**Kick-off memo: AC servo motor with cabinet drive**

Builders of small lathes, feeders and packaging machines need a servo axis that they can fit to existing machines. They want an AC servo motor and its separate cabinet drive as one set. We expect 3,000 sets a year, on call-off orders, at a middle price.

**Duty.** 5 N·m rated and 15 N·m peak, 3,000 rpm, 1.5 kW, from three-phase 220 V. Axes are horizontal, so no holding brake is needed. Belts pull the shaft with up to 600 N, 31.5 mm ahead of the mounting face; bearings should last 20,000 hours at full speed. Position must resolve to 0.05° or finer, and cogging must stay below 2% of rated torque.

**Motor interfaces.** 95 h7 pilot, 5 mm high; four M8 screws on a 130 mm circle, put in from behind; 19 h6 shaft, 55 mm long, with a 6 x 6 x 40 key and an M6 end thread. Customers' cables fit size 28 round sockets, with four power pins and fifteen signal pins.

**Motor limits.** At most 230 mm behind the mounting face, 115 mm above the axis, and 8 kg, so that one fitter can hold it.

**Drive.** At most 120 mm wide, 200 high and 220 deep before cables. It hangs on two M5 screws, 168 mm apart vertically, and must go on and off from the cabinet's front. Controllers plug into D-sub ports: 9-way serial, 25-way command, 15-way encoder.

**Environment.** 40 °C air. The motor meets coolant spray (IP65), also before its cables are fitted; the drive sits in a closed cabinet (IP20).

**Service.** A fitter must be able to change the position sensor without disturbing the bearings.

We have machining, sheet metal, painting, winding and electronics assembly in house. Regular suppliers cover castings, extrusions, forgings, stampings, plastic and rubber mouldings, cut film, magnets, circuit boards and catalogue parts.

## Design

**1. What the duty asks of the shaft and the air gap**

The motor must give 5 N·m continuously and 15 N·m in bursts. The belt pulls with 600 N at 31.5 mm ahead of the face. With bearing centres at 13.5 and 145 mm behind the face, the front bearing carries 600 × 176.5 / 131.5 = 805 N.

I take a 56 mm stator bore and a 75 mm stack. Rated torque then needs a shear of 5 / (2π × 0.028² × 0.075) = 13.5 kPa at the bore, which is reasonable for a magnet motor without a fan.

Ferrite magnets would be cheaper but give about a third of the flux, so the stack would grow to about 225 mm. The rest of the motor takes 129 mm, and the total would break the 230 mm limit. I choose neodymium.

**2. Twelve teeth, ten poles, little cogging**

- **Slots and poles.** Twelve slots with eight poles would have a winding factor of 0.866 and cog 24 times a turn. With ten poles the factor is 0.933 and the steps number 60, which are finer and weaker.
- **Winding.** Each tooth has 27 turns of 1.1 mm wire, four coils in series a phase. At an estimated 0.79 mWb a pole this gives 0.84 N·m/A: 6 A rated and 18 A peak. Rated current density is 6 / 0.95 = 6.3 A/mm². At 3,000 rpm the back voltage is about 153 V between lines; rated load needs about 170 V of the 220 V that the drive can give.
- **Magnets.** Thirty loaf-shaped magnets sit on a ten-sided laminated core. At 12.3 mm width the slots' pulls on a magnet's two edges nearly cancel. Each magnet throws outward with 0.0079 × 0.0254 × 314² = 20 N, or 0.07 MPa on its bed, where epoxy bears several MPa; a 0.3 mm glass wrap guards against a failed bond and leaves 0.5 mm of running gap.

**3. Keeping the stator still when the housing grows**

The core is shrunk 0.09 mm tight into aluminium. Aluminium outgrows steel by about 0.00115 mm per kelvin on 100 mm, so the grip is gone near 100 °C, or sooner if the housing heats first. Two 4 mm dowels therefore run in a keyway in the stack. At 15 N·m they share 15 / 0.0487 = 308 N, or 12 MPa in shear. A 1.5 mm shoulder and a third dowel hold the stack lengthwise, and retaining compound fills the joint for heat.

**4. A shell that clears the mounting screws**

The M8 screws enter from behind, 46 mm from each centre line. The housing's corners are cut back to 37 mm and the rear shield's to 37.5 mm, which leaves 2 mm beside a 13 mm screw head.

A one-piece die-cast can would need draft: 1.5° over 136 mm is 3.6 mm a side, all to be turned out of the bore. An extrusion has straight fins for nothing. I use a finned 6063 extrusion between two die-cast A380 shields, each held by four M5 screws. The extrusion weighs about 1 kg; in iron it would weigh 2.7 kg and take the motor past 8 kg.

**5. Shaft and bearings**

| Item | Needed | Given |
|---|---|---|
| Shaft, C45 | 600 N, 15 N·m | 24 MPa bending at the 19 mm shoulder, 11 MPa torsion; tripled for the notch, 92 MPa together, against about 250 MPa in fatigue |
| Front bearing, 6205 | 20,000 h | (14,000 / 805)³ million turns, or 29,000 h |
| Key | 15 N·m | 19 MPa on the hub's keyway, of about 100 MPa for steel |
| Reducer | none | the rotor drives the shaft directly |

The front bearing is fixed both ways by shoulders and circlips, with a shim to take up play. The rear 6204 slides against a wave washer, so heat cannot jam the pair.

**6. A position sensor that comes off by itself**

A 2,500-line optical encoder gives 10,000 counts, or 0.036°. Placing it between the bearings would hide it, so it sits behind the rear bearing under its own cover. One M4 screw holds its hub and two M3 screws its case. A flat on the shaft clocks it to the magnets, and slotted feet trim it by 5° each way.

**7. Keeping coolant out**

O-rings seal both shields and the encoder cover, and a lip seal runs on the 22 mm land at 3.5 m/s. Both sockets face up, one on a connector block and one on the encoder cover. Each has a tethered rubber cap whose foot is also the socket's gasket. Steel rings round the screws stop the gaskets at 20% squeeze. Toothed washers earth the painted block to the housing.

**8. A narrow drive with its heat sink on the side**

The power board is 169 x 170 mm. Parallel to the cabinet's back it would break the 120 mm width, so it stands edge-on beside the heat sink. The width adds up to 53 mm of electronics, a 6 mm base and 46 mm fins: 105 mm.

I estimate 60 W of loss on about 0.15 m² of fins. In still air, at 5 W/m²K, they would run 80 K above 40 °C air, past the 85 °C trip. With a fan, at about 20 W/m²K, the rise is near 20 K. The braking resistor on the back of the base can add 60 W, which brings the rise to 40 K and the fins to 80 °C, only 5 K under the trip. The heat transfer is a guess and a closed cabinet may be warmer than 40 °C, so this must be worked out; the resistor may have to leave the heat sink. Nine fins are 25 mm shorter, and the fan, guard and screw heads fill 24 mm of that recess.

The inverter module's 30 A holds for a 25 °C case. Whether it bears the 25 A crest of peak current on 80 °C fins isn't shown; its junction temperature has to be calculated. The power devices lie under the power board on the milled face. The control board stands 18 mm above, with its ports at the front, and a display board sits behind the panel.

**9. Making the pieces at 3,000 sets**

- Die casting: shields, encoder cover and connector block, with 0.5 mm left on the shields' machined faces.
- Extrusion: housing, heat sink and slot wedges.
- Stamping: 150 sheets for each core, stacked in the die and baked into packs.
- Turning: the C45 shaft, then ground on its seats; aluminium balance rings.
- Punching and folding: the 1 mm steel drive cover.
- Moulding: end insulators, rubber caps and keypad.
- Winding: the coils, turn by turn on the teeth.
- Etching: the winding's ring board and the drive's three boards.
- Die cutting: slot liners, block gasket, insulating sheet, labels and overlay.
- Bought: magnets, bearings, seals, encoder, sockets, fan, power devices, braking resistor and fasteners.

**10. Leads**

Three phase leads run from a keyed plug on the winding's ring board to the power socket; earth has its own screw. Three thermistors on the end turns lead through the rear shield to the encoder socket. The encoder's leads lie once round it, so the cover can be drawn off before unplugging. In the drive, the ribbon and earth lead are long enough to lay the cover beside it.

**11. Assembly and service**

1. Line, wind, wedge and varnish the stator; slide it into the hot housing along the two dowels and fit the third.
2. Build and balance the rotor, then fit it to the front flange with its bearing, circlips and seal.
3. Guide the rotor in and fit the rear shield.
4. Fit phase plug, connector block and power socket.
5. Fit the encoder; hold the rotor with 3 A from U to V, turn the case until the U track switches, and tighten. Close the cover and fit its socket.
6. In the drive, screw the soldered power board down in thermal paste, then add control board, resistor, fan and cover.

The drive hangs by a keyhole above and an open slot below. Its fins slope at both ends so that a straight driver reaches both screws from the front.

**12. Check against the brief**

- 5 N·m, 3,000 rpm, 1.5 kW: calculated; heating at 40 °C to be tested.
- 15 N·m: to be tested. At full speed it needs an estimated 205 V of the 220 V, so mains 10% low, 198 V, miss it. The buyer must name the lowest mains, or the winding needs fewer turns and more current.
- 600 N and 20,000 h: met for bearing fatigue, 29,000 h; the grease's life in the hot motor is to be tested.
- 0.05°: met, 0.036°.
- Cogging below 2%: estimated at 0.8% with the magnets' play; to be tested.
- Motor size: met, 204 mm behind the mounting face and 101 mm above the axis.
- 8 kg: estimated 6.8 kg, to be weighed.
- Drive size: met, 105 x 181 x 194 mm over screw heads and terminal guard.
- Mounting and shaft: nominal sizes met, 95 x 5 mm pilot, 9 mm holes on 130 mm, 19 mm shaft 55 mm out (22 mm wide in the 5 mm next to the mounting face), 6 x 6 x 40 key, M6; the h7 and h6 tolerances aren't in the model yet.
- Sockets and ports: met, size 28 with 4 and 15 pins; 9, 25 and 15 ways.
- IP65 and IP20: to be tested.
- Drive in 40 °C air: open, for the fins and inverter module.
- Front access and sensor change: met, though a new encoder must be phased again.
- Middle price: not costed; parts, tools and hours at 3,000 sets a year are still to be priced.

Two more points stay open. The 50 ohm resistor takes 380² / 50 = 2.9 kW in pulses but only 60 W on average, so braking from full speed is limited to about 9 N·m before losses, and frequent stops of a heavy load would overheat it. The drive's firmware, which isn't in the model yet, must therefore reckon the resistor's heat from the chopper's pulses and the fins' temperature. At its limit the drive must finish the stop, then give an alarm and refuse to start until the resistor has cooled and the controller resets the drive. Such machines need a larger resistor, unless the buyer agrees to let them cycle more slowly. The limit is still to be measured on 80 °C fins before release. The resistor's thermal fuse is only the last guard. The fan draws from the drive's left side, so the cabinet needs a free gap there, whose width is to be settled with the buyer.

design.py (build123d, millimetres) builds the pieces and their assembly, and ends with product, the parts list, where each made piece names the folder of its shop programs. Its other words: bodies: what moves as one, the first standing still; joins: how the copies of a body hold; joints: a tree, each at 0 in the pose drawn; cables: drawn only; order: each copy with the way it comes from, and how far; show: about six seconds of the product at work; in_place: wound, tied or threaded where it sits; yearly: how many are made in a year; spec: the ratings, loads, sizes and flows of such a product; drives: what moves each axis; tools: tool points with their payload. Part 1 of 3:

FILE: design.py
"""AC servo motor, 110 frame (5 N m, 3000 rpm, 1.5 kW, 220 V), beside its cabinet drive."""
import math

from build123d import *


UP = (Align.CENTER, Align.CENTER, Align.MIN)
DOWN = (Align.CENTER, Align.CENTER, Align.MAX)
PITCH = {3: 0.5, 4: 0.7, 5: 0.8, 6: 1.0}
TAP_DRILL = {3: 2.5, 4: 3.3, 5: 4.2, 6: 5.0}
CLEAR = {3: 3.4, 4: 4.5, 5: 5.5}
LEAD_IN = 0.5
STOCK = 0.5  # on the faces of a casting that are machined
DRAFT = 1.5
BOARD_T, FILM_T, LABEL_T, LABEL_R = 1.6, 0.25, 0.2, 1.5
GASKET_FREE, GASKET_T, LIMITER_D = 1.25, 1, 6  # flat gaskets are squeezed by 20%, down to a steel ring round each screw
LOCK_WASHER = (4.3, 8, 0.8)  # DIN 6798 A, tightened; it bites through the paint under each earth tag
BOND_WASHER, BLOCK_GASKET_FREE = (3.2, LIMITER_D, 0.8), 1  # DIN 6798 A, tightened; four earth the connector block to the housing and limit its gasket's squeeze
CAPTIVE_WASHERS = ((6.4, 0.5), (5.4, 0.6))  # plain and spring washer under each socket screw's head: diameter, thickness

# ---- Motor: z runs along the shaft from the flange face to the rear, y is up ----
FRAME, FRAME_R, FLANGE_T = 112, 7, 12
PILOT_D, PILOT_H, MOUNT_PCD, MOUNT_D = 95, 5, 130, 9  # servo flange, 110 frame
RECESS_R, NOSE_H, FACE_CHAMFER = (29, 42), 3.5, 1.2  # the nose stands 1.5 behind the shaft's shoulder
TIE_AT, TIE_SINK_D, TIE_SINK, TIE_THREAD = (29, 48.3), 10.5, 6, 14
SPIGOT_D, SPIGOT_H, SPIGOT_PLAY, POCKET_R = 101, 5, 0.04, 47
CORD, GROOVE_W, GROOVE_DEEP, GROOVE_AT = 1.5, 2, 1.2, 1.5  # O-rings
SEAL = (22, 38, 6)  # DIN 3760, form AS
SEAL_FLOOR, THROAT_D, RELIEF_D = 3, 35, 44
FRONT_BEARING, FRONT_BEARING_Z = (25, 33.6, 52, 15), 6  # 6205: bore, inner ring, outside, width
REAR_BEARING, REAR_BEARING_Z = (20, 28.6, 47, 14), 138  # 6204
BORE_CLIP, SHAFT_CLIP = (55, 2.15, 2), (23.9, 1.3, 1.2)  # DIN 472 and 471: groove, its width, ring
BEARING_SHIM = (42, FRONT_BEARING[2] - 0.1, BORE_CLIP[1] - BORE_CLIP[2])  # DIN 988, chosen to take up the circlip's play in its groove
FRONT_SEAT_Z = FRONT_BEARING_Z - BEARING_SHIM[2]
HUB_R, HUB_END, WEB_T = 31, 27.5, 4
HUB_POCKETS, HUB_POCKET = 8, (22.8, 26, 2.6, 5.5)  # radius, arc in degrees, width, depth
FLOAT_PLAY, WAVE_H, WAVE_BITE = 0.02, 2.2, 0.3  # the rear bearing slides in its seat against the wave washer

BODY, BODY_L, NOTCH, NOTCH_ROOT = 111, 136, 37, 4.4
SIDE_GROOVES = [(3.9, 2.4, 2.6), (7.8, 2.4, 3), (11.7, 2.4, 3.7), (15.6, 2.4, 4.7), (19.5, 2.4, 5.5), (23.4, 2.4, 4.5), (28, 3.8, 2.3), (33.4, 3, 2.5)]  # place, width, depth
TOP_GROOVES = [(22.2, 3.8, 4.5), *SIDE_GROOVES[-2:]]
NOTCH_GROOVES, NOTCH_GROOVE = (46.5, 49.5, 52.5), (1.6, 0.6)
RAW_BORE, SEAT_DEEP = 97, SPIGOT_H + 0.5  # the extruded bore leaves the stator a shoulder of 1.5
SHIELD_Z, SHIELD_T = FLANGE_T + BODY_L, 10
SHIELD_HUB = REAR_BEARING_Z - SHIELD_Z
SHIELD_FLOOR = SHIELD_HUB + REAR_BEARING[3] + WAVE_H
SHIELD_BORE, COVER_SPIGOT_D = 20, 75
COVER_Z, COVER_L, COVER_R, COVER_WALL = SHIELD_Z + SHIELD_T, 46, (39.7, 38.2), 2.5
COVER_RIM_R, COVER_RIM_T = 50.5, 4
COVER_SCREWS = [(s * x, y) for x, y in ((35, 29), (25.5, -37.5)) for s in (1, -1)]
COVER_FINS = [((22.3, 24), (27, 36), 43.5), ((33, 41.5), (13.8, 15.5), 39.5),
              *[((x, 37.3), (y - 0.8, y + 0.8), 43) for x, y in ((32, -16.3), (28, -22.6), (22, -28.9))]]  # x, y, length
BOSS_W, BOSS_TOP, BOSS_Z, BOSS_STEP = 37, 52.5, 26, 3
BLOCK_W, BLOCK_H, BLOCK_Z, BLOCK_WALL = 39, 19.5, 127.5, 2.5
BLOCK_BOSS_R, BLOCK_THREAD, BLOCK_DRILL = 4.5, 5.4, 6.2  # the gasket seals inside the screws, which go 4.6 into blind threads
BLOCK_FOOT = BODY / 2 + BOND_WASHER[2]
SOCKET_W, SOCKET_T, SOCKET_PITCH, SOCKET_D, SOCKET_BORE, SOCKET_H, SOCKET_HOLE = 34, 3, 26, 30, 26, 22, 25  # size 28 flange socket
SOCKET_SCREWS = [(x * SOCKET_PITCH / 2, y * SOCKET_PITCH / 2) for x in (1, -1) for y in (1, -1)]
POWER_PINS, CUP_END = [(6, 0), (0, -6), (-6, 0), (0, 6)], -10  # U, V, W, earth
CAP_D, CAP_T, CAP_PLUG, STRAP_W, STRAP_REACH, TAB_REACH = 36.5, 2, (22, 6), 7, 27.5, 25
CAP_GRIP = 0.3
MOTOR_LABEL, MOTOR_LABEL_Z = (30, 37), 65.5
LEAD_HOLE_D, EARTH_AT = 18, (-2.5, 117.5)

SHAFT_D, SHAFT_OUT, SHAFT_THREAD = 19, 55, 16
KEY, KEY_Z, KEYWAY_DEEP, KEY_HOLE = (6, 40), -31.5, 3.5, 10.5  # DIN 6885 A
KEYWAY_W = KEY[0] - 0.04  # 6 P9, which grips the key
SHEET_T, SHEETS, STACK_Z = 0.5, 150, 39
STACK = SHEET_T * SHEETS
STATOR_D, STATOR_BORE, SHRINK, TEETH = 100, 56, 0.09, 12
TOOTH_W, TOOTH_ROOT, SLOT_FLOOR, SLOT_LIP, SLOT_R = 8.5, 29.8, 44.3, 1, (0.5, 0.8)
SLOT_MOUTH = 3.2  # as wide as the lane between two coils, for a winding needle of 2.4
STATOR_TURN, STATOR_PIN, PIN_PLAY, STACK_PLAY = 95, (4, 8), 0.1, 0.3  # the pins are ISO 2338 dowels in the housing's underside
KEY_PINS = [(4.3, STACK_Z + z) for z in (5, STACK - 10)]  # they run in the stack's keyway
STATOR_PINS = [*KEY_PINS, (-4.3, STACK_Z - STACK_PLAY - STATOR_PIN[0] / 2)]  # the last stops the stack toward the front
PEG_D, PEG_R, PEGS = 2, 46.2, 3
INSULATOR_T, INSULATOR_H, INSULATOR_R = 1, 13.5, (45.4, 46.8, 47.3)
LINER_OUT, WEDGE_T, WEDGE_LAP = 2.5, 1.2, 1.2  # liners and wedges stand out of the stack at both ends, and lap behind the teeth's shoes
WIRE_D, ENAMEL, WIRE_PITCH, FIRST_TURN, TAIL = 1.1, 0.03, 1.2, (30.9, 5.1), 16.5
LAYERS = (range(11), range(10, 0, -1), range(5, 11))  # 27 turns a tooth
CROSSOVER = (0, 0.8, 1.3, 2.6, 2.6)  # how far the rear end turns rise in each layer and between layers
RING_BOARD, RING_BOARD_Z = (57, 94), STACK_Z + STACK + INSULATOR_H
PHASE_HEADER, PHASE_PLUG, PLUG_SEAT, PLUG_BARB = (7, 17.2, 6.6), (16, 15.6, 5), 5.5, (2, 4, 0.4)  # radial, across, along the shaft
PAD_R, PHASE_PINS = 43.2, [(0, 5.7 * k) for k in (-1, 0, 1)]
LEAD_HOLE_Z = RING_BOARD_Z + BOARD_T + PHASE_HEADER[2] / 2  # the header looks up through the hole under the block
SENSOR, SENSOR_TEETH, SENSOR_RISE = (2.8, 6), (1, 3, 5), 30  # a bead on the rear end turns of U, V and W
SENSOR_ANGLE, SENSOR_WAY_R, SENSOR_WAY_D = 45, 29.4, 6.6  # the thermistors' plug passes through the way in the rear shield
POLES, CORE_FLAT, CORE_BORE, MAGNET_R, MAGNET_ROWS, WRAP_T = 10, 23.5, 28, 27.2, 3, 0.3
MAGNET_W, MAGNET_PLAY = 12.3, 0.1  # at this width, ground within 0.05, the slots' pulls on the magnets' two edges cancel and the rotor hardly cogs
BALANCE_D, BALANCE_T, BALANCE_BORE = 52, 5, CORE_BORE - 0.04  # 0.09 tight, and 0.06 at 110 C
CORE_CLIP, CORE_CLIP_Z = (26.6, 1.6, 1.5), STACK_Z + STACK + BALANCE_T  # DIN 471
TAB_FLOOR, TAB_PLAY, TAB_WAY, TAB_MOUTH = 12.7, 0.1, STACK + 19, 8  # the keyway that clocks and drives the rotor's core by its tab has a flared mouth
ENCODER_D, ENCODER_H, ENCODER_EARS, ENCODER_BORE, SHAFT_END, END_THREAD = 48, 31, 27.5, 9, 175, 11
FLAT_Y, FLAT_L, FLAT_PLAY, ENCODER_TRIM = 4, 8, 0.03, 5  # a flat in line with that keyway clocks the encoder to the magnets; slotted feet trim it by degrees each way
SHAFT_STEPS = [(SHAFT_D, -SHAFT_OUT), (SEAL[0], -PILOT_H), (FRONT_BEARING[0] + 0.01, 3), (31, FRONT_BEARING_Z + FRONT_BEARING[3]),
               (CORE_BORE + 0.05, STACK_Z - BALANCE_T), (25, CORE_CLIP_Z + 4.5), (REAR_BEARING[0] + 0.01, REAR_BEARING_Z),
               (16, REAR_BEARING_Z + REAR_BEARING[3] + 0.5), (ENCODER_BORE - 0.02, COVER_Z + 3)]  # diameter, and where it starts

# ---- Drive: x from the cover's right face, y from its front, z from the floor ----
DRIVE_AT = (-94, -60, 0)
CASE_W, CASE_D, CASE_H, CASE_T, CASE_R, CASE_RELIEF, CASE_GAP = 55, 179, 179, 1, 1, 3, 0.4
TOP_W, BOTTOM_W, LAP_FROM = 60, 63, 18.5
VENT, VENT_R, VENT_Y, VENT_PITCH, VENTS, VENT_ROWS = (3, 20), 0.5, 66, 7, 15, (20.5, 47.5, 127.5, 154.5)
SINK_FACE, SINK_BASE, SINK_W, FOOT_T, LIP_T = -53, 6, 105, 4, 2
FIN_Y, FIN_PITCH, FINS, FIN_T, SHORT_FINS, SHORT_TIP, FIN_SLOPE = 21, 8.6, 15, (2.8, 2), range(3, 12), -80, 22
SLOPE_FROM = SINK_FACE - SINK_BASE - 2
FOOT_SCREWS = [(-80.5, z) for z in (5.5, CASE_H - 5.5)]  # M5, reached from the front past the fins' sloped ends
FOOT_SLOT, KEYHOLE_D, KEYHOLE_DROP = 5.5, 10, 6.5  # the drive hangs by a keyhole; the lower screw sits in an open slot
WALL_END = CASE_T + CASE_R + 0.2  # the rear wall ends clear of the cover's bends
CASE_SCREWS = [(SINK_FACE - SINK_BASE / 2, y) for y in (52, 139)]
EARTH_RIB, EARTH_SCREWS, COVER_STUD, STUD_D = (14, 2), [(-8, 44), (-8, 20)], (-10, 40), 4  # on the rear wall (x, z), and in the cover's bottom (x, y)
EARTH_FACE = CASE_D - FOOT_T - EARTH_RIB[1]
PANEL, PANEL_AT, PANEL_R = (48, 41), (-CASE_W / 2, 155.5), (1.5, 5)
WINDOW, WINDOW_AT = (35.5, 11), (-2.2, 7.3)  # on the panel
BUTTON_D, BUTTONS = 7.2, [(11 * k - 16.5, -5.3) for k in range(4)]
LAMP_D, LAMPS = 2.4, [(19, 10), (19, 4.6)]
PANEL_POSTS, PANEL_POST_D, PANEL_GAP = [(-16.5, -15.5), (16.5, -15.5), (0, 16.7)], 4.2, 8
STRIP_W, STRIP_L, STRIP_OUT, STRIP_Z, WAYS, WAY_PITCH = 13, 104, 14, 69.5, 10, 10
PORTS = {"CN3": (115, 24.99, (5, 4)), "CN1": (68.7, 47.04, (13, 12)), "CN2": (23.9, 24.99, (5, 5, 5))}  # D-sub, IEC 60807-3: height, jack posts, rows
PORT_W, PORT_EARS, PORT_PLAY = 12.5, 5.9, 1
DRIVE_LABEL, DRIVE_LABEL_AT = (96, 55), (116, 87.5)
WARNING_LABEL, WARNING_LABEL_AT = (30, 80), (-80, 89.5)


def channel(k):
    """The middle of the k-th channel between the heat sink's fins."""
    return FIN_Y + (k + 0.5) * FIN_PITCH


# Boards and what sits on them, as (y, z) of the drive
LOW_POST, HIGH_POST = 8, 18
POWER_X = SINK_FACE + LOW_POST
CONTROL_X = POWER_X + BOARD_T + HIGH_POST
STRIP_X, PORT_X = POWER_X + BOARD_T + STRIP_W / 2, CONTROL_X + BOARD_T + PORT_W / 2
POWER_OUTLINE = [(3, 5, 1), (172, 5, 1), (172, 175, 1), (22, 175, 1), (22, 132, 1), (3, 132, 1)]
CONTROL_OUTLINE = [(1.6, 5, 1), (84, 5, 1), (84, 132, 1), (1.6, 132, 1)]
STACK_POSTS = [(channel(0), 11), (channel(0), 59.5), (channel(0), 126), (channel(3), 32), (channel(6), 102)]
LONE_POSTS = [(channel(8), 159), (166, 169), (166, 11), (channel(12), 88)]
WAY_PINS = [(9, STRIP_Z + ((WAYS - 1) / 2 - k) * WAY_PITCH) for k in range(WAYS)]  # r, t, R, S, T, earth, earth, U, V, W
EARTH_PAD = (18, WAY_PINS[6][1])
INVERTER, INVERTER_AT, INVERTER_SCREWS = (44.4, 22, 5.4), (89.8, 42.6), [(-20.3, 0), (20.3, 0)]  # SDIP-25L
INVERTER_PINS = [(20.75 - x, 12.6) for x in (0, 2.35, 5.95, 8.3, 10.65, 14.25, 16.6, 20.2, 22.55, 24.9, 28.5, 30.85, 34.45, 36.8, 39.15, 41.5)] \
    + [(20.75 - x, -12.6) for x in (41.45, 36.75, 32.05, 27.35, 20.85, 14.35, 9.65, 4.95, 0.25)]
RECTIFIER, RECTIFIER_AT, RECTIFIER_SCREWS, RECTIFIER_PINS = (35, 25, 5.5), (channel(4), 153), [(0, 4)], [(7.5 * k - 15, -15) for k in range(5)]
CHOPPER, CHOPPER_AT, CHOPPER_SCREWS, CHOPPER_PINS = (15.5, 26.5, 5.5), (145.5, 28.25), [(0, 8.75)], [(5.45 * k, -17.25) for k in (-1, 0, 1)]  # TO-3PF, leads down: G, C, E
DEVICES = [(INVERTER, INVERTER_AT, INVERTER_SCREWS, INVERTER_PINS), (RECTIFIER, RECTIFIER_AT, RECTIFIER_SCREWS, RECTIFIER_PINS), (CHOPPER, CHOPPER_AT, CHOPPER_SCREWS, CHOPPER_PINS)]
DEVICE_SCREWS = [(at[0] + u, at[1] + v) for _, at, screws, _ in DEVICES for u, v in screws]
CAPACITORS, CAPACITOR_PINS = [(153, 87 + 32 * k) for k in range(3)], [(-5, 0), (5, 0)]
HEADER_AT, HEADER_PINS = (57, 80), [(2.54 * (k % 2 - 0.5), 2.54 * (4.5 - k // 2)) for k in range(20)]
BRAKE_PLUG_AT, BRAKE_PINS, BRAKE_WAY = (163, 23), [(-3.81, 0), (3.81, 0)], (163, 37)
FAN_PLUG_AT, FAN_PINS, FAN_WAY = (channel(8), 93), [(-1.25, 0), (1.25, 0)], (channel(8), 104)
SINK_SENSOR_AT, SINK_LUG, SINK_BARREL = (channel(7), 61), (6, 0.6), (4, 6, 14)  # beside the inverter: lug's width and thickness, barrel's diameter and ends
SINK_PLUG_AT, SINK_PLUG_PINS = (115, 91.5), [(-1, 0), (1, 0)]
RIBBON_AT, PANEL_PLUG_AT, RIBBON_PINS = (52, 125), (0, -15.5), [(2 * k - 9, 0) for k in range(10)]
DIGIT_PINS = [(2.54 * (k - 3), -3.8) for k in range(7)] + [(2.54 * (3 - k), 3.8) for k in range(7)]
SWITCH_PINS, LAMP_PINS = [(x, y) for y in (2.25, -2.25) for x in (-3.25, 3.25)], [(0, -1.27), (0, 1.27)]
WAY_D, ACCESS_D = 5.5, 7
FAN_S, FAN_T, FAN_P, FAN_BORE, FAN_HUB, GUARD_WIRE = 80, 20, 71.5, 76.4, 35, 1.6
FAN_AT, FAN_RIB_T, FAN_THREAD = (FIN_Y + 7 * FIN_PITCH, CASE_H / 2), 5.6, 10
FAN_SCREWS = [(u * FAN_P / 2, v * FAN_P / 2) for u in (1, -1) for v in (1, -1)]
RESISTOR, RESISTOR_AT, RESISTOR_PITCH = (26, 90, 14), (159, 108), 100


# ---- Outlines ----
def turned(point, angle):
    c, s = math.cos(math.radians(angle)), math.sin(math.radians(angle))
    return (point[0] * c - point[1] * s, point[0] * s + point[1] * c, *point[2:])


def shifted(points, at):
    return [(at[0] + p[0], at[1] + p[1], *p[2:]) for p in points]


def mirrored(points):
    """Half an outline, and its mirror image about the x axis."""
    return points + [(x, -y, r) for x, y, r in reversed(points)]


def corners(points):
    """Each corner (x, y, radius) of a closed outline, as the start, middle and end of its arc, or as one point."""
    out = []
    for before, here, after in zip(points[-1:] + points[:-1], points, points[1:] + points[:1]):
        p, radius = Vector(*here[:2]), here[2] if len(here) > 2 else 0
        a, b = (Vector(*before[:2]) - p).normalized(), (Vector(*after[:2]) - p).normalized()
        half = math.radians(a.get_angle(b)) / 2
        out.append([p + a * radius / math.tan(half), p + (a + b).normalized() * radius * (1 / math.sin(half) - 1), p + b * radius / math.tan(half)] if radius else [p])
    return out


def outline(points, plane=Plane.XY):
    """The sketch of a closed outline with rounded corners."""
    arcs, edges = corners(points), []
    for here, after in zip(arcs, arcs[1:] + arcs[:1]):
        if len(here) == 3:
            edges.append(Edge.make_three_point_arc(*here))
        if (after[0] - here[-1]).length > 1e-6:
            edges.append(Edge.make_line(here[-1], after[0]))
    with BuildSketch(plane) as sketch:
        make_face(edges)
    return sketch.sketch


def section(points):
    """Half of a round piece's section, from (r, z) points."""
    return outline(points, Plane.XZ)


def oblong(w, h, r=0, at=(0, 0)):
    return shifted([(-w / 2, -h / 2, r), (w / 2, -h / 2, r), (w / 2, h / 2, r), (-w / 2, h / 2, r)], at)


def tube(inner, outer, z0, z1):
    return section([(inner / 2, z0), (outer / 2, z0), (outer / 2, z1), (inner / 2, z1)])


def drill_depth(size, thread):
    return thread + 3 * PITCH[size]


def tapped_hole(size, thread, point=0.6, deep=None):
    """The room of a blind tapped hole, from z = 0 downward."""
    r, deep = TAP_DRILL[size] / 2, deep or drill_depth(size, thread)
    with BuildPart() as hole:
        revolve(section([(0, 0), (size / 2, 0), (size / 2, -thread), (r, -thread), (r, -deep), (0, -deep - point * r)]), Axis.Z)
    return hole.part


def spigot(d, face, way, grooved=True):
    """The turned line of a spigot with its O-ring groove, from the root to the lead-in."""
    r, floor = (d - SPIGOT_PLAY) / 2, d / 2 - GROOVE_DEEP
    groove = [(r, GROOVE_AT), (floor, GROOVE_AT), (floor, GROOVE_AT + GROOVE_W), (r, GROOVE_AT + GROOVE_W)] if grooved else []
    return [(x, face + way * z) for x, z in ((r, 0), *groove, (r, SPIGOT_H - LEAD_IN), (r - LEAD_IN, SPIGOT_H))]


def within(line):
    """The section between a turned line and the axis."""
    return section([(0, line[0][1]), *line, (0, line[-1][1])])


def around(line):
    """The section of all that lies outside a turned line."""
    return section([(FRAME, line[0][1]), *line, (FRAME, line[-1][1])])


TIES = [turned(TIE_AT, 90 * k) for k in range(4)]
MOUNTS = [turned((MOUNT_PCD / 2, 0), 45 + 90 * k) for k in range(4)]
PEG_PLACES = [turned((PEG_R, 0), 360 / PEGS * k) for k in range(PEGS)]


# ---- Motor: shell ----
def flange_pocket():
    """The cored room behind the front flange, between hub and spigot."""
    return [(POCKET_R, FLANGE_T + SPIGOT_H), (POCKET_R - 0.7, WEB_T, 1.5), (HUB_R + 0.5, WEB_T, 1.5), (HUB_R - 0.4, HUB_END)]


# Pockets cored into the shields' corners, on the faces toward the housing
TIE_POCKET = [(53.6, -2, 1), (47, -22, 1.2), (53.6, -22, 1.2)]
FLANGE_POCKETS = [TIE_POCKET, [(53.6, 2, 1), (53.6, 38.8, 1.5), (35.6, 38.8, 1.2), (47.6, 22, 8)], [(33.6, 53.4, 1.2), (36.3, 39, 1), (40.5, 53.4, 1.2)]]
SHIELD_POCKETS = [TIE_POCKET, [(53.6, 2, 1), (53.6, 35, 1.5), (38.6, 35, 1.2), (47.6, 22, 8)], oblong(3.4, 3.4, 1.5, (39.8, -35.2))]


def corner_cores(pockets, z, deep):
    with BuildPart() as core:
        for pocket in pockets:
            extrude(outline(pocket, Plane.XY.offset(z)), deep, taper=3.5)
    with BuildPart() as cores:
        with PolarLocations(0, 4):
            add(core.part)
    return cores.part


def flange_corner_cores():
    return corner_cores(FLANGE_POCKETS, FLANGE_T + STOCK, WEB_T - FLANGE_T)


def flange_hub_cores():
    """The pockets that core the nose out from behind, between the ribs that the bearing sits on."""
    r, arc, wide, deep = HUB_POCKET
    with BuildPart() as core:
        with BuildSketch(Plane.XY.offset(FRONT_BEARING_Z + STOCK)):
            SlotArc(Edge.make_circle(r, start_angle=0, end_angle=arc), wide)
        extrude(amount=-deep - STOCK, taper=3.5)
    with BuildPart() as cores:
        with PolarLocations(0, HUB_POCKETS):
            add(core.part)
    return cores.part


def shield_corner_cores():
    return corner_cores(SHIELD_POCKETS, -STOCK, SHIELD_T - WEB_T)


def flange_casting():
    seat, seal, cores = FRONT_BEARING[2] / 2, SEAL[1] / 2, [flange_corner_cores(), flange_hub_cores()]
    with BuildPart() as casting:
        extrude(outline(oblong(FRAME, FRAME, FRAME_R), Plane.XY.offset(FLANGE_T + STOCK)), -FLANGE_T - 2 * STOCK, taper=DRAFT)
        chamfer(casting.edges().group_by(Axis.Z)[0], FACE_CHAMFER)
        Hole(POCKET_R + 0.5)
        revolve(section([(seal - 0.3, -NOSE_H), (RECESS_R[0], -NOSE_H, 1), (RECESS_R[0] + 0.5, 0, 1), (RECESS_R[1] - 1.3, 0, 1.5), (RECESS_R[1], -PILOT_H, 1),
                         (PILOT_D / 2 + 0.3, -PILOT_H), (PILOT_D / 2 + 0.6, -STOCK, 0.8), (SPIGOT_D / 2 + 0.7, -STOCK), (SPIGOT_D / 2 + 0.7, FLANGE_T + STOCK),
                         (SPIGOT_D / 2 + 0.3, FLANGE_T + SPIGOT_H), *flange_pocket(), (seat - 0.25, HUB_END), (seat - 1, FRONT_BEARING_Z + 0.3, 0.8),
                         (THROAT_D / 2 - 0.3, FRONT_BEARING_Z + 0.3), (THROAT_D / 2 - 0.7, SEAL_FLOOR - STOCK), (seal - 0.75, SEAL_FLOOR - STOCK, 0.8)]), Axis.Z)
        add(cores, mode=Mode.SUBTRACT)
        with Locations(*[(x, y, -STOCK) for x, y in MOUNTS]):
            Cone(MOUNT_D / 2 - 0.2, MOUNT_D / 2 - 0.85, FLANGE_T + 2 * STOCK, align=UP, mode=Mode.SUBTRACT)
        with Locations(*[(x, y, -STOCK) for x, y in TIES]):
            Cone(TIE_SINK_D / 2 - 0.25, TIE_SINK_D / 2 - 0.7, TIE_SINK, align=UP, mode=Mode.SUBTRACT)
    return casting.part


def flange_lines():
    """Pilot, seal seat and bearing seat, each from its mouth."""
    pilot, seal, seat, floor = PILOT_D / 2, SEAL[1] / 2, FRONT_BEARING[2] / 2, FRONT_SEAT_Z
    return ([(pilot - LEAD_IN, -PILOT_H), (pilot, LEAD_IN - PILOT_H), (pilot, 0)],
            [(seal + LEAD_IN, -NOSE_H), (seal, LEAD_IN - NOSE_H), (seal, SEAL_FLOOR), (THROAT_D / 2, SEAL_FLOOR)],
            [(seat + LEAD_IN, HUB_END), (seat, HUB_END - LEAD_IN), (seat, floor), (RELIEF_D / 2, floor), (RELIEF_D / 2, floor - 0.5), (THROAT_D / 2, floor - 0.5)])


def make_front_flange():
    (pilot, seal_seat, bearing_seat), clip = flange_lines(), FRONT_SEAT_Z + FRONT_BEARING[3]
    with BuildPart() as flange:
        add(flange_casting())
        revolve(around(pilot), Axis.Z, mode=Mode.SUBTRACT)
        revolve(around(spigot(SPIGOT_D, FLANGE_T, 1)), Axis.Z, mode=Mode.SUBTRACT)
        revolve(within(seal_seat + bearing_seat[::-1]), Axis.Z, mode=Mode.SUBTRACT)
        revolve(tube(0, BORE_CLIP[0], clip, clip + BORE_CLIP[1]), Axis.Z, mode=Mode.SUBTRACT)
        with Locations(*MOUNTS):
            Hole(MOUNT_D / 2)
        with Locations(*TIES):
            Hole(CLEAR[5] / 2)
            Cylinder(TIE_SINK_D / 2, TIE_SINK, align=UP, mode=Mode.SUBTRACT)
    return flange.part


def housing_outline():
    half, (wide, deep), points = BODY / 2, NOTCH_GROOVE, []
    ledge = [(half, NOTCH, 0.5)]
    for x in reversed(NOTCH_GROOVES):
        ledge += [(x + wide / 2, NOTCH), (x, NOTCH - deep, 0.6), (x - wide / 2, NOTCH)]
    ledge.append((NOTCH + NOTCH_ROOT, NOTCH, 2))
    for k, grooves in enumerate([SIDE_GROOVES, TOP_GROOVES] * 2):
        side = []
        for y, w, d in sorted((s * y, w, d) for y, w, d in grooves for s in (1, -1)):
            side += [(half, y - w / 2, 0.4), (half - d, y - w / 2, 1), (half - d, y + w / 2, 1), (half, y + w / 2, 0.4)]
        points += [turned(p, 90 * k) for p in side + ledge + [(p[1], p[0], *p[2:]) for p in reversed(ledge)]]
    return points


def housing_bores():
    """The front spigot seat with the stator's bore and shoulder, and the rear spigot seat."""
    seat, stop = SPIGOT_D / 2, STACK_Z + STACK - FLANGE_T
    mouth = [(seat + LEAD_IN, 0), (seat, 2 * LEAD_IN), (seat, SEAT_DEEP)]
    return ([*mouth, (STATOR_D / 2, SEAT_DEEP + 1), (STATOR_D / 2, stop), (RAW_BORE / 2, stop)], [(r, BODY_L - z) for r, z in (*mouth, (RAW_BORE / 2, SEAT_DEEP))])


def make_housing():
    (front, rear), thread, block_thread = housing_bores(), tapped_hole(5, TIE_THREAD), tapped_hole(3, BLOCK_THREAD, 0, BLOCK_DRILL)
    top = Plane((0, BODY / 2, -FLANGE_T), x_dir=(1, 0, 0), z_dir=(0, -1, 0))
    with BuildPart() as housing:
        extrude(outline(housing_outline()), BODY_L)
        revolve(within(front + rear[::-1]), Axis.Z, mode=Mode.SUBTRACT)
        with Locations(*[Pos(x, y, z) * Rot(flip, 0, 0) for x, y in TIES for z, flip in ((0, 180), (BODY_L, 0))]):
            add(thread, mode=Mode.SUBTRACT)
        with Locations(*[top.location * Pos(*at) * Rot(180, 0, 0) for at in shifted(SOCKET_SCREWS, (0, BLOCK_Z))]):
            add(block_thread, mode=Mode.SUBTRACT)
        with BuildSketch(top):
            with Locations(EARTH_AT):
                Circle(4 / 2)
            with Locations((0, LEAD_HOLE_Z)):
                Circle(LEAD_HOLE_D / 2)
        extrude(amount=BODY / 4, mode=Mode.SUBTRACT)
        with BuildSketch(top.offset(BODY)):
            with Locations(*STATOR_PINS):
                Circle(STATOR_PIN[0] / 2)
        extrude(amount=-BODY / 4, mode=Mode.SUBTRACT)
    return housing.part


SENSOR_WAY = turned((SENSOR_WAY_R, 0), STATOR_TURN + SENSOR_ANGLE)


def sensor_way():
    """The cored way for the thermistors' plug, along the hub and through the web."""
    with BuildPart() as way:
        with BuildSketch(Plane.XY.offset(SHIELD_T)):
            with Locations(SENSOR_WAY):
                Circle(SENSOR_WAY_D / 2)
        extrude(amount=SHIELD_HUB - SHIELD_T, taper=-DRAFT)
    return way.part


def shield_casting():
    half, notch, seat, back = FRAME / 2, NOTCH + 0.5, REAR_BEARING[2] / 2, COVER_SPIGOT_D / 2
    arm = [(half, notch, 1), (notch + NOTCH_ROOT, notch, 2), (notch, notch + NOTCH_ROOT, 2), (notch, half, 1)]
    with BuildPart() as casting:
        extrude(outline([turned(p, 90 * k) for k in range(4) for p in arm], Plane.XY.offset(-STOCK)), SHIELD_T + 2 * STOCK, taper=DRAFT)
        Hole(POCKET_R + 0.5)
        revolve(section([(seat - 0.25, SHIELD_HUB), (HUB_R, SHIELD_HUB), (HUB_R + 0.7, SHIELD_T - WEB_T, 1.5), (POCKET_R - 0.7, SHIELD_T - WEB_T, 1.5), (POCKET_R, -SPIGOT_H),
                         (SPIGOT_D / 2 + 0.3, -SPIGOT_H), (SPIGOT_D / 2 + 0.7, -STOCK), (SPIGOT_D / 2 + 0.7, SHIELD_T + STOCK), (back + 0.7, SHIELD_T + STOCK),
                         (back + 0.3, SHIELD_T + SPIGOT_H), (back - 3.3, SHIELD_T + SPIGOT_H), (back - 3.8, SHIELD_T, 1), (SHIELD_BORE / 2 + 0.3, SHIELD_T),
                         (SHIELD_BORE / 2, SHIELD_FLOOR - STOCK), (seat - 0.9, SHIELD_FLOOR - STOCK, 0.8)]), Axis.Z)
        with Locations(*[(x, y, -3) for x, y in COVER_SCREWS]):  # bosses for the cover's screws
            Cone(3.8, 4.3, 10, align=UP)
        with Locations(*[(x, y, SHIELD_T + STOCK) for x, y in TIES]):
            Cone(TIE_SINK_D / 2 - 0.7, TIE_SINK_D / 2 - 0.25, TIE_SINK, align=DOWN, mode=Mode.SUBTRACT)
        add(shield_corner_cores(), mode=Mode.SUBTRACT)
        add(sensor_way(), mode=Mode.SUBTRACT)
    return casting.part


ENCODER_SCREWS, ENCODER_THREAD, COVER_THREAD = [(ENCODER_EARS, 0), (-ENCODER_EARS, 0)], 7, 8


def shield_seat():
    seat = (REAR_BEARING[2] + FLOAT_PLAY) / 2
    return [(seat + LEAD_IN, SHIELD_HUB), (seat, SHIELD_HUB + LEAD_IN), (seat, SHIELD_FLOOR)]


def make_rear_shield():
    small = tapped_hole(3, ENCODER_THREAD)
    with BuildPart() as shield:
        add(shield_casting())
        revolve(around(spigot(SPIGOT_D, 0, -1)), Axis.Z, mode=Mode.SUBTRACT)
        revolve(around(spigot(COVER_SPIGOT_D, SHIELD_T, 1)), Axis.Z, mode=Mode.SUBTRACT)
        revolve(within(shield_seat()), Axis.Z, mode=Mode.SUBTRACT)
        with Locations((0, 0, SHIELD_T)):
            with Locations(*TIES):
                CounterBoreHole(CLEAR[5] / 2, TIE_SINK_D / 2, TIE_SINK)
            with Locations(*ENCODER_SCREWS):
                add(small, mode=Mode.SUBTRACT)
            with Locations(*COVER_SCREWS):
                add(tapped_hole(4, COVER_THREAD), mode=Mode.SUBTRACT)
    return shield.part


def cover_room():
    return [(0, COVER_L - COVER_WALL), (COVER_R[1] - COVER_WALL, COVER_L - COVER_WALL, 1.5), (COVER_R[0] - COVER_WALL, -STOCK)]


BOSS_PLANE = Plane((0, BOSS_TOP, BOSS_Z), x_dir=(1, 0, 0), z_dir=(0, 1, 0))
BOSS_THREAD, BOSS_POCKET, BOSS_POCKET_DEEP = 8, [(-15, 47.3, 1.2), (-15, 37.3, 1.2), (0, 42, 20), (15, 37.3, 1.2), (15, 47.3, 1.2)], 10.3
BOSS_WAIST = ((15.7, 21), (36, 49), 11.5)  # the recess in each side of the boss: x, y, and where it starts


def cover_window():
    """The cored way from the socket's seat into the cover."""
    with BuildPart() as window:
        with BuildSketch(BOSS_PLANE.offset(3)):
            Circle(SOCKET_HOLE / 2 + 1)
        extrude(amount=-25, taper=2.5)
    return window.part


def boss_pocket():
    """Cores the socket's boss out from the rim's face."""
    with BuildPart() as pocket:
        extrude(outline(BOSS_POCKET, Plane.XY.offset(-STOCK)), BOSS_POCKET_DEEP, taper=3)
    return pocket.part


def cover_casting():
    end, lean = BOSS_Z + BOSS_W / 2, math.tan(math.radians(0.8))
    ribs = [((-BOSS_W / 2, BOSS_W / 2), (28, BOSS_TOP + 0.3), end, 0.8)]
    ribs += [(sorted((s * x[0], s * x[1])), y, length, 0.5) for x, y, length in COVER_FINS for s in (1, -1)]
    with BuildPart() as casting:
        revolve(section([(0, -STOCK), (COVER_RIM_R, -STOCK), (COVER_RIM_R - 0.2, COVER_RIM_T, 0.5), (COVER_R[0], COVER_RIM_T, 1), (COVER_R[1], COVER_L, 1.5), (0, COVER_L)]), Axis.Z)
        for (x0, x1), (y0, y1), length, r in ribs:
            middle, more = ((x0 + x1) / 2, (y0 + y1) / 2), 2 * lean * length
            loft([outline(oblong(x1 - x0 + more, y1 - y0 + more, r, middle), Plane.XY.offset(-STOCK)), outline(oblong(x1 - x0, y1 - y0, r, middle), Plane.XY.offset(length))], ruled=True)
        revolve(section([*cover_room(), (0, -STOCK)]), Axis.Z, mode=Mode.SUBTRACT)
        add(cover_window(), mode=Mode.SUBTRACT)
        add(boss_pocket(), mode=Mode.SUBTRACT)
        (x0, x1), (y0, y1), start = BOSS_WAIST
        for s in (1, -1):
            extrude(outline(oblong(x1 - x0, y1 - y0, 1.5, (s * (x0 + x1) / 2, (y0 + y1) / 2)), Plane.XY.offset(end)), start - end, taper=0.8, mode=Mode.SUBTRACT)
    return casting.part


def cover_seat():
    seat = COVER_SPIGOT_D / 2
    return [(seat + LEAD_IN, 0), (seat, 2 * LEAD_IN), (seat, SEAT_DEEP)]


def make_encoder_cover():
    thread = tapped_hole(3, BOSS_THREAD)
    with BuildPart() as cover:
        add(cover_casting())
        split(bisect_by=Plane.XY)
        revolve(within(cover_seat()), Axis.Z, mode=Mode.SUBTRACT)
        with Locations(BOSS_PLANE):
            Box(FRAME, FRAME, 5, align=UP, mode=Mode.SUBTRACT)
            with Locations((0, BOSS_W, -BOSS_STEP)):
                Box(BOSS_W + 4, BOSS_W, 5, align=UP, mode=Mode.SUBTRACT)
            with Locations(*SOCKET_SCREWS):
                add(thread, mode=Mode.SUBTRACT)
        with Locations(*[(x, y, COVER_RIM_T) for x, y in COVER_SCREWS]):
            Hole(CLEAR[4] / 2, COVER_RIM_T)
    return cover.part


BLOCK_OUTLINE = oblong(BLOCK_W, BLOCK_W, 3)


def block_opening():
    """The inside of the connector block, between its four screw bosses."""
    wall, boss = BLOCK_W / 2 - BLOCK_WALL, SOCKET_PITCH / 2 - BLOCK_BOSS_R
    return [turned(p, 90 * k) for k in range(4) for p in ((wall, boss, 2), (boss, boss, BLOCK_BOSS_R), (boss, wall, 2))]


def block_room():
    with BuildPart() as room:
        extrude(outline(block_opening()), BLOCK_H - BLOCK_WALL, taper=2)
        Cone(SOCKET_HOLE / 2 + 0.7, SOCKET_HOLE / 2, BLOCK_H, align=UP)
        with Locations(*SOCKET_SCREWS):
            Cone(CLEAR[3] / 2 + 0.5, CLEAR[3] / 2 - 0.2, BLOCK_H - 5, align=UP)
    return room.part


def block_casting():
    with BuildPart() as casting:
        extrude(outline(BLOCK_OUTLINE), BLOCK_H, taper=1.2)
        fillet(casting.edges().group_by(Axis.Z)[-1], 1)
        add(block_room(), mode=Mode.SUBTRACT)
    return casting.part


def make_connector_block():
    with BuildPart() as block:
        add(block_casting())
        with Locations(*SOCKET_SCREWS):
            Hole(CLEAR[3] / 2)
    return block.part


GASKET_OPENING = [turned(p, 90 * k) for k in range(4) for p in ((16, 3, 2), (3, 16, 2))]


def make_block_gasket():
    with BuildPart() as gasket:
        extrude(outline(BLOCK_OUTLINE), BLOCK_GASKET_FREE)
        extrude(outline(GASKET_OPENING), BLOCK_GASKET_FREE, mode=Mode.SUBTRACT)
        with Locations(*SOCKET_SCREWS):
            Hole(LIMITER_D / 2)
    return gasket.part


def make_socket_cap():
    """Plug, pull tab, tether and the gasket under the socket, in one piece of rubber."""
    lid, edge = GASKET_T + SOCKET_H, SOCKET_W / 2
    top = lid + CAP_T
    with BuildPart() as cap:
        with BuildSketch():
            RectangleRounded(SOCKET_W, SOCKET_W, 3)
            Circle(SOCKET_HOLE / 2, mode=Mode.SUBTRACT)
            with Locations(*SOCKET_SCREWS):
                Circle(LIMITER_D / 2, mode=Mode.SUBTRACT)
        extrude(amount=GASKET_FREE)
        with BuildSketch(Plane.XZ):
            with BuildLine():
                ThreePointArc((-edge, 0), (-STRAP_REACH, top / 2), (-edge, top))
                Line((-edge, top), (-edge, lid))
                ThreePointArc((-edge, lid), (1.5 - STRAP_REACH, top / 2), (-edge, GASKET_FREE))
                Line((-edge, GASKET_FREE), (-edge, 0))
            make_face()
        extrude(amount=STRAP_W / 2, both=True)
        with BuildSketch(Plane.XY.offset(lid)):
            Circle(CAP_D / 2)
            with Locations((TAB_REACH / 2, 0)):
                SlotOverall(TAB_REACH, STRAP_W)
        extrude(amount=CAP_T)
        revolve(section([(CAP_PLUG[0] / 2, lid), (SOCKET_BORE / 2 + CAP_GRIP, lid), (SOCKET_BORE / 2 + CAP_GRIP, lid - CAP_PLUG[1], 0.8), (CAP_PLUG[0] / 2, lid - CAP_PLUG[1])]), Axis.Z)
        revolve(tube(SOCKET_BORE - 1.4, SOCKET_BORE, top - 0.2, top), Axis.Z, mode=Mode.SUBTRACT)
    return cap.part


def label(size):
    with BuildPart() as film:
        extrude(outline(oblong(*size, LABEL_R)), LABEL_T)
    return film.part


def make_motor_label():
    return label(MOTOR_LABEL)


# ---- Motor: stator ----
def slot_wall(inset=0):
    """A slot's wall, set in by inset: from the mouth behind one tooth's shoe, up its flank, over the floor, and back along the next tooth."""
    half, side = 180 / TEETH, TOOTH_W / 2
    foot = (SLOT_FLOOR - side * math.sin(math.radians(half))) / math.cos(math.radians(half))
    lip, root, corner = Vector(STATOR_BORE / 2 + SLOT_LIP, -SLOT_MOUTH / 2), *(Vector(turned((x, side), -half)) for x in (TOOTH_ROOT, foot))
    shoe, flank, floor = (run.normalized().rotate(Axis.Z, 90) for run in (root - lip, corner - root, Vector(0, 1)))
    bends = [(p + (a + b) * inset / (1 + a.dot(b)), r - inset) for p, a, b, r in ((root, shoe, flank, SLOT_R[0]), (corner, flank, floor, SLOT_R[1]))]
    return mirrored([(p.X, p.Y, r) for p, r in ((lip + shoe * inset, 0), *bends)])


def slot_outline():
    inside, mouth = STATOR_BORE / 2 - 1, SLOT_MOUTH / 2
    return [(x, y, r or 0.3) for x, y, r in ((inside, -mouth, 0), *slot_wall(), (inside, mouth, 0))]


def pin_notch():
    """The keyway behind the lowest tooth, which the key pins reach into."""
    wide, floor = STATOR_PIN[0] + PIN_PLAY, BODY / 2 - STATOR_PIN[1] - STACK_PLAY
    return [turned(p, -STATOR_TURN) for p in oblong(wide, wide, 0.3, (KEY_PINS[0][0], -floor - wide / 2))]


def make_stator_lamination():
    slot, notch = outline([turned(p, 180 / TEETH) for p in slot_outline()]), outline(pin_notch())
    with BuildPart() as lamination:
        with BuildSketch():
            Circle((STATOR_D + SHRINK) / 2)
            Circle(STATOR_BORE / 2, mode=Mode.SUBTRACT)
            with PolarLocations(0, TEETH):
                add(slot, mode=Mode.SUBTRACT)
            add(notch, mode=Mode.SUBTRACT)
            with Locations(*PEG_PLACES):
                Circle(PEG_D / 2, mode=Mode.SUBTRACT)
        extrude(amount=SHEET_T)
    return lamination.part


LINER_L = STACK + 2 * LINER_OUT


def make_slot_liner():
    """Lines the slot right to its mouth, and laps over the end insulators' saddles."""
    with BuildPart() as liner:
        extrude(outline(slot_wall() + slot_wall(FILM_T)[::-1]), LINER_L, dir=(0, 0, 1))
    return liner.part


def wedge_outline():
    """The head shuts the slot's mouth over the liner's two flaps, and the blade parts the slot's two coils."""
    lip, root = (Vector(x, y) for x, y, _ in slot_wall(FILM_T)[:2])
    tip, back = lip + (root - lip).normalized() * WEDGE_LAP, lip.X + WEDGE_T
    return mirrored([(lip.X, lip.Y, 0), (tip.X, tip.Y, 0.2), (back, tip.Y, 0.2), (back, -WEDGE_T / 2, 0.6), (SLOT_FLOOR - FILM_T, -WEDGE_T / 2, 0.4)])


def make_slot_wedge():
    with BuildPart() as wedge:
        extrude(outline(wedge_outline()), LINER_L)
    return wedge.part


def saddle_arch(inset, start, end):
    """The arch that the end turns lie on, set in by inset."""
    r = TOOTH_W / 2 - inset
    with BuildPart() as arch:
        extrude(outline([(-r, 0), (r, 0), (r, LINER_OUT + r, r), (-r, LINER_OUT + r, r)], Plane.YZ.offset(start)), end - start, dir=(1, 0, 0))
    return arch.part


def saddle_room():
    """The hollow under one of the end insulator's saddles."""
    start, end = TOOTH_ROOT + 1, SLOT_FLOOR
    with BuildPart() as room:
        extrude(outline(oblong(end - start, TOOTH_W, 0, ((start + end) / 2, 0))), TOOTH_W, taper=DRAFT)
        add(saddle_arch(INSULATOR_T, start - 1, end + 1), mode=Mode.INTERSECT)
    return room.part


def make_end_insulator():
    nose, (inner, outer, rim) = STATOR_BORE / 2 + 1.5, INSULATOR_R
    with BuildPart() as saddle:
        add(saddle_arch(0, nose, inner + 0.5))
        extrude(outline(oblong(1.5, TOOTH_W - 0.5, 0, (nose, 0))), 9.5, taper=1)
        add(saddle_room(), mode=Mode.SUBTRACT)
    with BuildPart() as insulator:
        revolve(section([(inner - 0.6, 0), (rim, 0), (rim, INSULATOR_T), (outer, INSULATOR_T, 0.4), (outer - 0.2, INSULATOR_H), (inner + 0.2, INSULATOR_H),
                         (inner, INSULATOR_T, 0.4), (inner - 0.6, INSULATOR_T)]), Axis.Z)
        with PolarLocations(0, TEETH):
            add(saddle.part)
        with Locations(*PEG_PLACES):
            Cone(PEG_D / 2 - 0.2, PEG_D / 2 - 0.05, 2, align=DOWN)
    return insulator.part


def coil_legs():
    """Each run of the wire along the tooth, in the order of winding: x, y and layer."""
    return [(FIRST_TURN[0] + k * WIRE_PITCH, side * (FIRST_TURN[1] + layer * WIRE_PITCH), layer) for layer, turns in enumerate(LAYERS) for k in turns for side in (-1, 1)]


def coil_turns():
    """Each end turn: the two runs that it joins, where it starts along z, and which way it bulges."""
    legs = coil_legs()
    return [(a[:2], b[:2], *((STACK + LINER_OUT + CROSSOVER[a[2] + b[2]], 1) if k % 2 else (-LINER_OUT, -1))) for k, (a, b) in enumerate(zip(legs, legs[1:]))]


def make_coil():
    z = STACK + TAIL
    with BuildPart() as coil:
        with BuildLine() as wire:
            for a, b, end, way in coil_turns():
                Line((*a, z), (*a, end))
                TangentArc((*a, end), (*b, end), tangent=(0, 0, way))
                z = end
            Line((*b, z), (*b, STACK + TAIL))
        with BuildSketch(Plane.XY.offset(STACK + TAIL)):
            with Locations(coil_legs()[0][:2]):
                Circle(WIRE_D / 2 + ENAMEL)
        sweep(path=wire.wire())
    return coil.part


COIL_STARTS, COIL_ENDS = ([turned(coil_legs()[end][:2], 360 / TEETH * k) for k in range(TEETH)] for end in (0, -1))
PHASE_PLACES = [turned(p, 90 - STATOR_TURN) for p in shifted(PHASE_PINS, (PAD_R, 0))]
COIL_HOLE, PHASE_HOLE = 1.4, 1.8


def make_connection_board():
    with BuildPart() as board:
        revolve(tube(*RING_BOARD, 0, BOARD_T), Axis.Z)
        for d, places in ((COIL_HOLE, COIL_STARTS + COIL_ENDS), (PHASE_HOLE, PHASE_PLACES)):
            with Locations(*places):
                Hole(d / 2)
    return board.part


# ---- Motor: rotor ----
def shaft_line():
    """The shaft's (r, z) line from front to rear, with a lead-in at every step."""
    line = [(SHAFT_D / 2 - 1, -SHAFT_OUT), (SHAFT_D / 2, 1 - SHAFT_OUT)]
    for (before, _), (d, z) in zip(SHAFT_STEPS, SHAFT_STEPS[1:]):
        if d == SEAL[0]:
            line += [(before / 2, z), (d / 2 - 0.3, z), (d / 2, z + 1)]  # a square shoulder for the hub, and a gentle cone for the seal's lip
        elif d > before:
            line += [(before / 2, z), (d / 2 - LEAD_IN, z), (d / 2, z + LEAD_IN)]
        else:
            line += [(before / 2, z - LEAD_IN), (before / 2 - LEAD_IN, z), (d / 2, z)]
    return line + [(d / 2, SHAFT_END - LEAD_IN), (d / 2 - LEAD_IN, SHAFT_END)]


KEY_PLANE = Plane((0, SHAFT_D / 2 - KEYWAY_DEEP, KEY_Z), x_dir=(0, 0, 1), z_dir=(0, 1, 0))
TAB_PLANE = Plane((0, TAB_FLOOR, STACK_Z - 4 + TAB_WAY / 2), x_dir=(0, 0, 1), z_dir=(0, 1, 0))
TAB_MOUTH_Z = SHAFT_STEPS[5][1] + 1
CENTRES = (8, 5.5)  # mouths of the centre holes, DIN 332 D


def make_shaft():
    with BuildPart() as shaft:
        revolve(within(shaft_line()), Axis.Z)
        revolve(tube(SHAFT_CLIP[0], FRONT_BEARING[1], FRONT_BEARING_Z - SHAFT_CLIP[1], FRONT_BEARING_Z), Axis.Z, mode=Mode.SUBTRACT)
        revolve(tube(CORE_CLIP[0], BALANCE_D, CORE_CLIP_Z, CORE_CLIP_Z + CORE_CLIP[1]), Axis.Z, mode=Mode.SUBTRACT)
        with BuildSketch(KEY_PLANE):
            SlotOverall(KEY[1], KEYWAY_W)
        with BuildSketch(TAB_PLANE):
            SlotOverall(TAB_WAY, KEY[0])
            with Locations((TAB_MOUTH_Z - TAB_PLANE.origin.Z, 0)):
                Circle(TAB_MOUTH / 2)
        extrude(amount=KEY[0], mode=Mode.SUBTRACT)
        with Locations((0, FLAT_Y, SHAFT_END)):
            Box(ENCODER_BORE, ENCODER_BORE, FLAT_L, align=(Align.CENTER, Align.MIN, Align.MAX), mode=Mode.SUBTRACT)
        for end, hole, mouth in ((Pos(0, 0, -SHAFT_OUT) * Rot(180, 0, 0), tapped_hole(6, SHAFT_THREAD), CENTRES[0]), (Pos(0, 0, SHAFT_END), tapped_hole(4, END_THREAD), CENTRES[1])):
            with Locations(end):
                add(hole, mode=Mode.SUBTRACT)
                Cone(0, mouth / 2, mouth / 2 / math.tan(math.radians(30)), align=DOWN, mode=Mode.SUBTRACT)
    return shaft.part


def rotor_outline():
    """Ten flats for the magnets, with a locating nib between each two."""
    edge = (MAGNET_W + MAGNET_PLAY) / 2
    pole = [(CORE_FLAT + 0.8, -edge, 0.25), (CORE_FLAT, -edge, 0.25), (CORE_FLAT, edge, 0.25), (CORE_FLAT + 0.8, edge, 0.25)]
    return [turned(p, 360 / POLES * k) for k in range(POLES) for p in pole]


def rotor_bore():
    with BuildSketch() as bore:
        Circle(CORE_BORE / 2)
        with Locations((0, TAB_FLOOR + TAB_PLAY)):
            RectangleRounded(KEY[0] - TAB_PLAY, KEY[0], 0.25, align=(Align.CENTER, Align.MIN), mode=Mode.SUBTRACT)
    return bore.sketch


def make_rotor_lamination():
    with BuildPart() as lamination:
        extrude(outline(rotor_outline()), SHEET_T)
        extrude(rotor_bore(), SHEET_T, mode=Mode.SUBTRACT)
    return lamination.part

def make_balance_ring():
    with BuildPart() as ring:
        revolve(tube(BALANCE_BORE, BALANCE_D, 0, BALANCE_T), Axis.Z)
        chamfer(ring.edges().filter_by(GeomType.CIRCLE).group_by(Axis.Z)[-1], LEAD_IN)
    return ring.part


# ---- Motor: bought parts ----
def make_magnet():
    with BuildPart() as magnet:
        with BuildSketch():
            add(outline(oblong(10, MAGNET_W, 0.3, (CORE_FLAT + 5, 0))))
            Circle(MAGNET_R, mode=Mode.INTERSECT)
        extrude(amount=STACK / MAGNET_ROWS)
        with BuildSketch(Plane.YZ) as plan:
            Rectangle(MAGNET_W, STACK / MAGNET_ROWS, align=(Align.CENTER, Align.MIN))
            chamfer(plan.vertices(), LEAD_IN)  # these lead it in between the core's nibs
        extrude(amount=MAGNET_R + 1, mode=Mode.INTERSECT)
    return magnet.part


def make_ring(inner, outer, width):
    with BuildPart() as ring:
        revolve(tube(inner, outer, 0, width), Axis.Z)
    return ring.part


def make_race(bearing, outer):
    """One ring of a ball bearing."""
    bore, between, outside, width = bearing
    seat, middle, edge = (outside if outer else bore) / 2, between / 2, -LEAD_IN if outer else LEAD_IN
    with BuildPart() as race:
        revolve(section([(middle, 0), (seat + edge, 0), (seat, LEAD_IN), (seat, width - LEAD_IN), (seat + edge, width), (middle, width),
                         (middle, width / 2 + 3), (middle - 2, width / 2, 4), (middle, width / 2 - 3)]), Axis.Z)
    return race.part


def make_o_ring(bore):
    with BuildPart() as ring:
        Torus(bore / 2 - GROOVE_DEEP + CORD / 2, CORD / 2)
    return ring.part


def make_shaft_seal():
    r, h, w = SEAL[0] / 2, (SEAL[1] - SEAL[0]) / 2, SEAL[2]
    case = [(0.93, 0), (1, 0.1), (1, 0.9), (0.93, 1), (0.76, 1), (0.72, 0.95), (0.72, 0.28)]
    lip = [(0.3, 0.28), (0.25, 0.42), (0.3, 0.56), (0.4, 0.66), (0.36, 0.88), (0.3, 0.95), (0.23, 0.95), (0, 0.72), (0.205, 0.28), (0.2, 0.2), (0, 0.1), (0, 0.04), (0.25, 0)]
    with BuildPart() as seal:
        revolve(section([(r + a * h, b * w) for a, b in case] + [(r + a * w, b * w) for a, b in lip]), Axis.Z)
        revolve(tube(SEAL[0] + 8, SEAL[1] - 6, 0, 0.6), Axis.Z, mode=Mode.SUBTRACT)
    return seal.part


def make_circlip(groove, thick, wide, way):
    """way: 1 grows outward from a shaft's groove, -1 inward from a bore's."""
    r = groove / 2
    with BuildPart() as clip:
        with BuildSketch():
            Circle(r + max(way, 0) * wide)
            Circle(r + min(way, 0) * wide, mode=Mode.SUBTRACT)
            Rectangle(2 * wide, 2 * groove, align=(Align.CENTER, Align.MAX), mode=Mode.SUBTRACT)
            with Locations(*[turned((0, -r - way * 0.85 * wide), side * 17) for side in (1, -1)]):
                Circle(0.7 * wide)
                Circle(0.3 * wide, mode=Mode.SUBTRACT)
        extrude(amount=thick)
    return clip.part


def make_wave_washer():
    thick = 0.6
    wave = (WAVE_H + WAVE_BITE - thick) / 2
    rims = [Edge.make_spline([(*turned((d / 2, 0), a), wave + wave * math.cos(math.radians(3 * a))) for a in range(0, 360, 10)], periodic=True) for d in (39.2, 46.6)]
    with BuildPart() as washer:
        extrude(Face.make_surface_from_curves(*rims), amount=thick, dir=(0, 0, 1))
    return washer.part


def make_key():
    with BuildPart() as key:
        with BuildSketch():
            SlotOverall(KEY[1], KEY[0])
        extrude(amount=KEY[0])
        chamfer(key.edges().filter_by(Axis.Z, reverse=True), 0.3)
        with Locations((-KEY_HOLE, 0)):
            Hole(3 / 2)
    return key.part


def make_dowel():
    with BuildPart() as pin:
        Cylinder(STATOR_PIN[0] / 2, STATOR_PIN[1], align=UP)
        chamfer(pin.edges().filter_by(GeomType.CIRCLE), 0.4)
    return pin.part


def bead_place():
    """The inner end of a thermistor's bead, which lies against the outer layer of a coil's rear end turns."""
    x, y, _ = coil_legs()[-1]
    across, up = turned((y + WIRE_D / 2 + ENAMEL + SENSOR[0] / 2, 0), 180 - SENSOR_RISE)
    return (x - SENSOR[1] + WIRE_PITCH / 2, across, STACK + LINER_OUT + CROSSOVER[-1] + up)


PLUG_FLOOR = PHASE_HEADER[0] / 2 - PLUG_SEAT


def make_phase_plug():
    """Lies along x in its header, whose window catches its barb."""
    (long, wide, high), top = PLUG_BARB, (PHASE_HEADER[2] + PHASE_PLUG[2]) / 2
    with BuildPart() as plug:
        with Locations((PLUG_FLOOR, 0, PHASE_HEADER[2] / 2)):
            Box(*PHASE_PLUG, align=(Align.MIN, Align.CENTER, Align.CENTER))
        chamfer(plug.edges().filter_by(Axis.X).group_by(Axis.Z)[0], 1.2)  # these key it
        extrude(section([(0, top), (long, top), (long, top + high)]), wide / 2, both=True)
    return plug.part


def make_phase_header():
    with BuildPart() as header:
        add(make_leaded_box(PHASE_HEADER, PHASE_PINS, 1.6, BOARD_T + 0.4))
        add(make_phase_plug(), mode=Mode.SUBTRACT)
        with Locations((0, 0, PHASE_HEADER[2])):
            Box(*PLUG_BARB[:2], 2, align=(Align.MIN, Align.CENTER, Align.MAX), mode=Mode.SUBTRACT)
    return header.part


# The leads in the encoder cover end in plugs, and lie once round the encoder so that the cover can be drawn off
LOOP_R, ENCODER_PLUG, ENCODER_PLUG_ANGLE, SENSOR_PLUG, SENSOR_PLUG_ANGLE = 29, (9, 8, 8), 45, (4.6, 14, 5.7), 100


def make_thermistor_plug():
    wide, long, high = SENSOR_PLUG
    with BuildPart() as plug:
        Box(wide, long / 2, high, align=UP)
        with Locations((0, 0, high / 2)):
            Box(wide - 1.2, long, high - 1.2)
    return plug.part


def make_encoder_case():
    with BuildPart() as case:
        revolve(section([(8.1, 5), (ENCODER_D / 2, 5), (ENCODER_D / 2, ENCODER_H, 2), (8.1, ENCODER_H)]), Axis.Z)
        for s in (1, -1):  # the spring plate's two feet
            foot = [(21, 5.2), (21, 0), (ENCODER_EARS + 4, 0), (ENCODER_EARS + 4, 0.5), (21.5, 0.5), (21.5, 5.2)]
            extrude(section([(s * x, z) for x, z in foot]), 6.5, both=True)
        with Locations(Rot(0, 0, ENCODER_PLUG_ANGLE) * Pos(ENCODER_D / 2 - 1, 0, BOSS_Z - 1)):
            Box(*ENCODER_PLUG, align=(Align.MIN, Align.CENTER, Align.CENTER))
        with BuildSketch():
            for middle in (0, 180):
                SlotArc(Edge.make_circle(ENCODER_EARS, start_angle=middle - ENCODER_TRIM, end_angle=middle + ENCODER_TRIM), CLEAR[3])
        extrude(amount=1, mode=Mode.SUBTRACT)
    return case.part


HUB_Z, HUB_SEAT = SHAFT_STEPS[-1][1], 17.5


def make_encoder_hub():
    deep, top = SHAFT_END - HUB_Z + 0.5, COVER_Z + ENCODER_H - HUB_Z - 1
    with BuildPart() as hub:
        revolve(section([(ENCODER_BORE / 2, LEAD_IN), (ENCODER_BORE / 2 + LEAD_IN, 0), (8.05, 0), (8.05, top), (4, top), (4, HUB_SEAT), (CLEAR[4] / 2, HUB_SEAT),
                         (CLEAR[4] / 2, deep), (ENCODER_BORE / 2, deep)]), Axis.Z)
        flat, wall, start = FLAT_Y + FLAT_PLAY, ENCODER_BORE / 2 + 0.1, deep - FLAT_L
        extrude(outline([(wall, start), (wall, deep), (flat, deep), (flat, start + 1)], Plane.YZ), ENCODER_BORE / 2, both=True)
    return hub.part
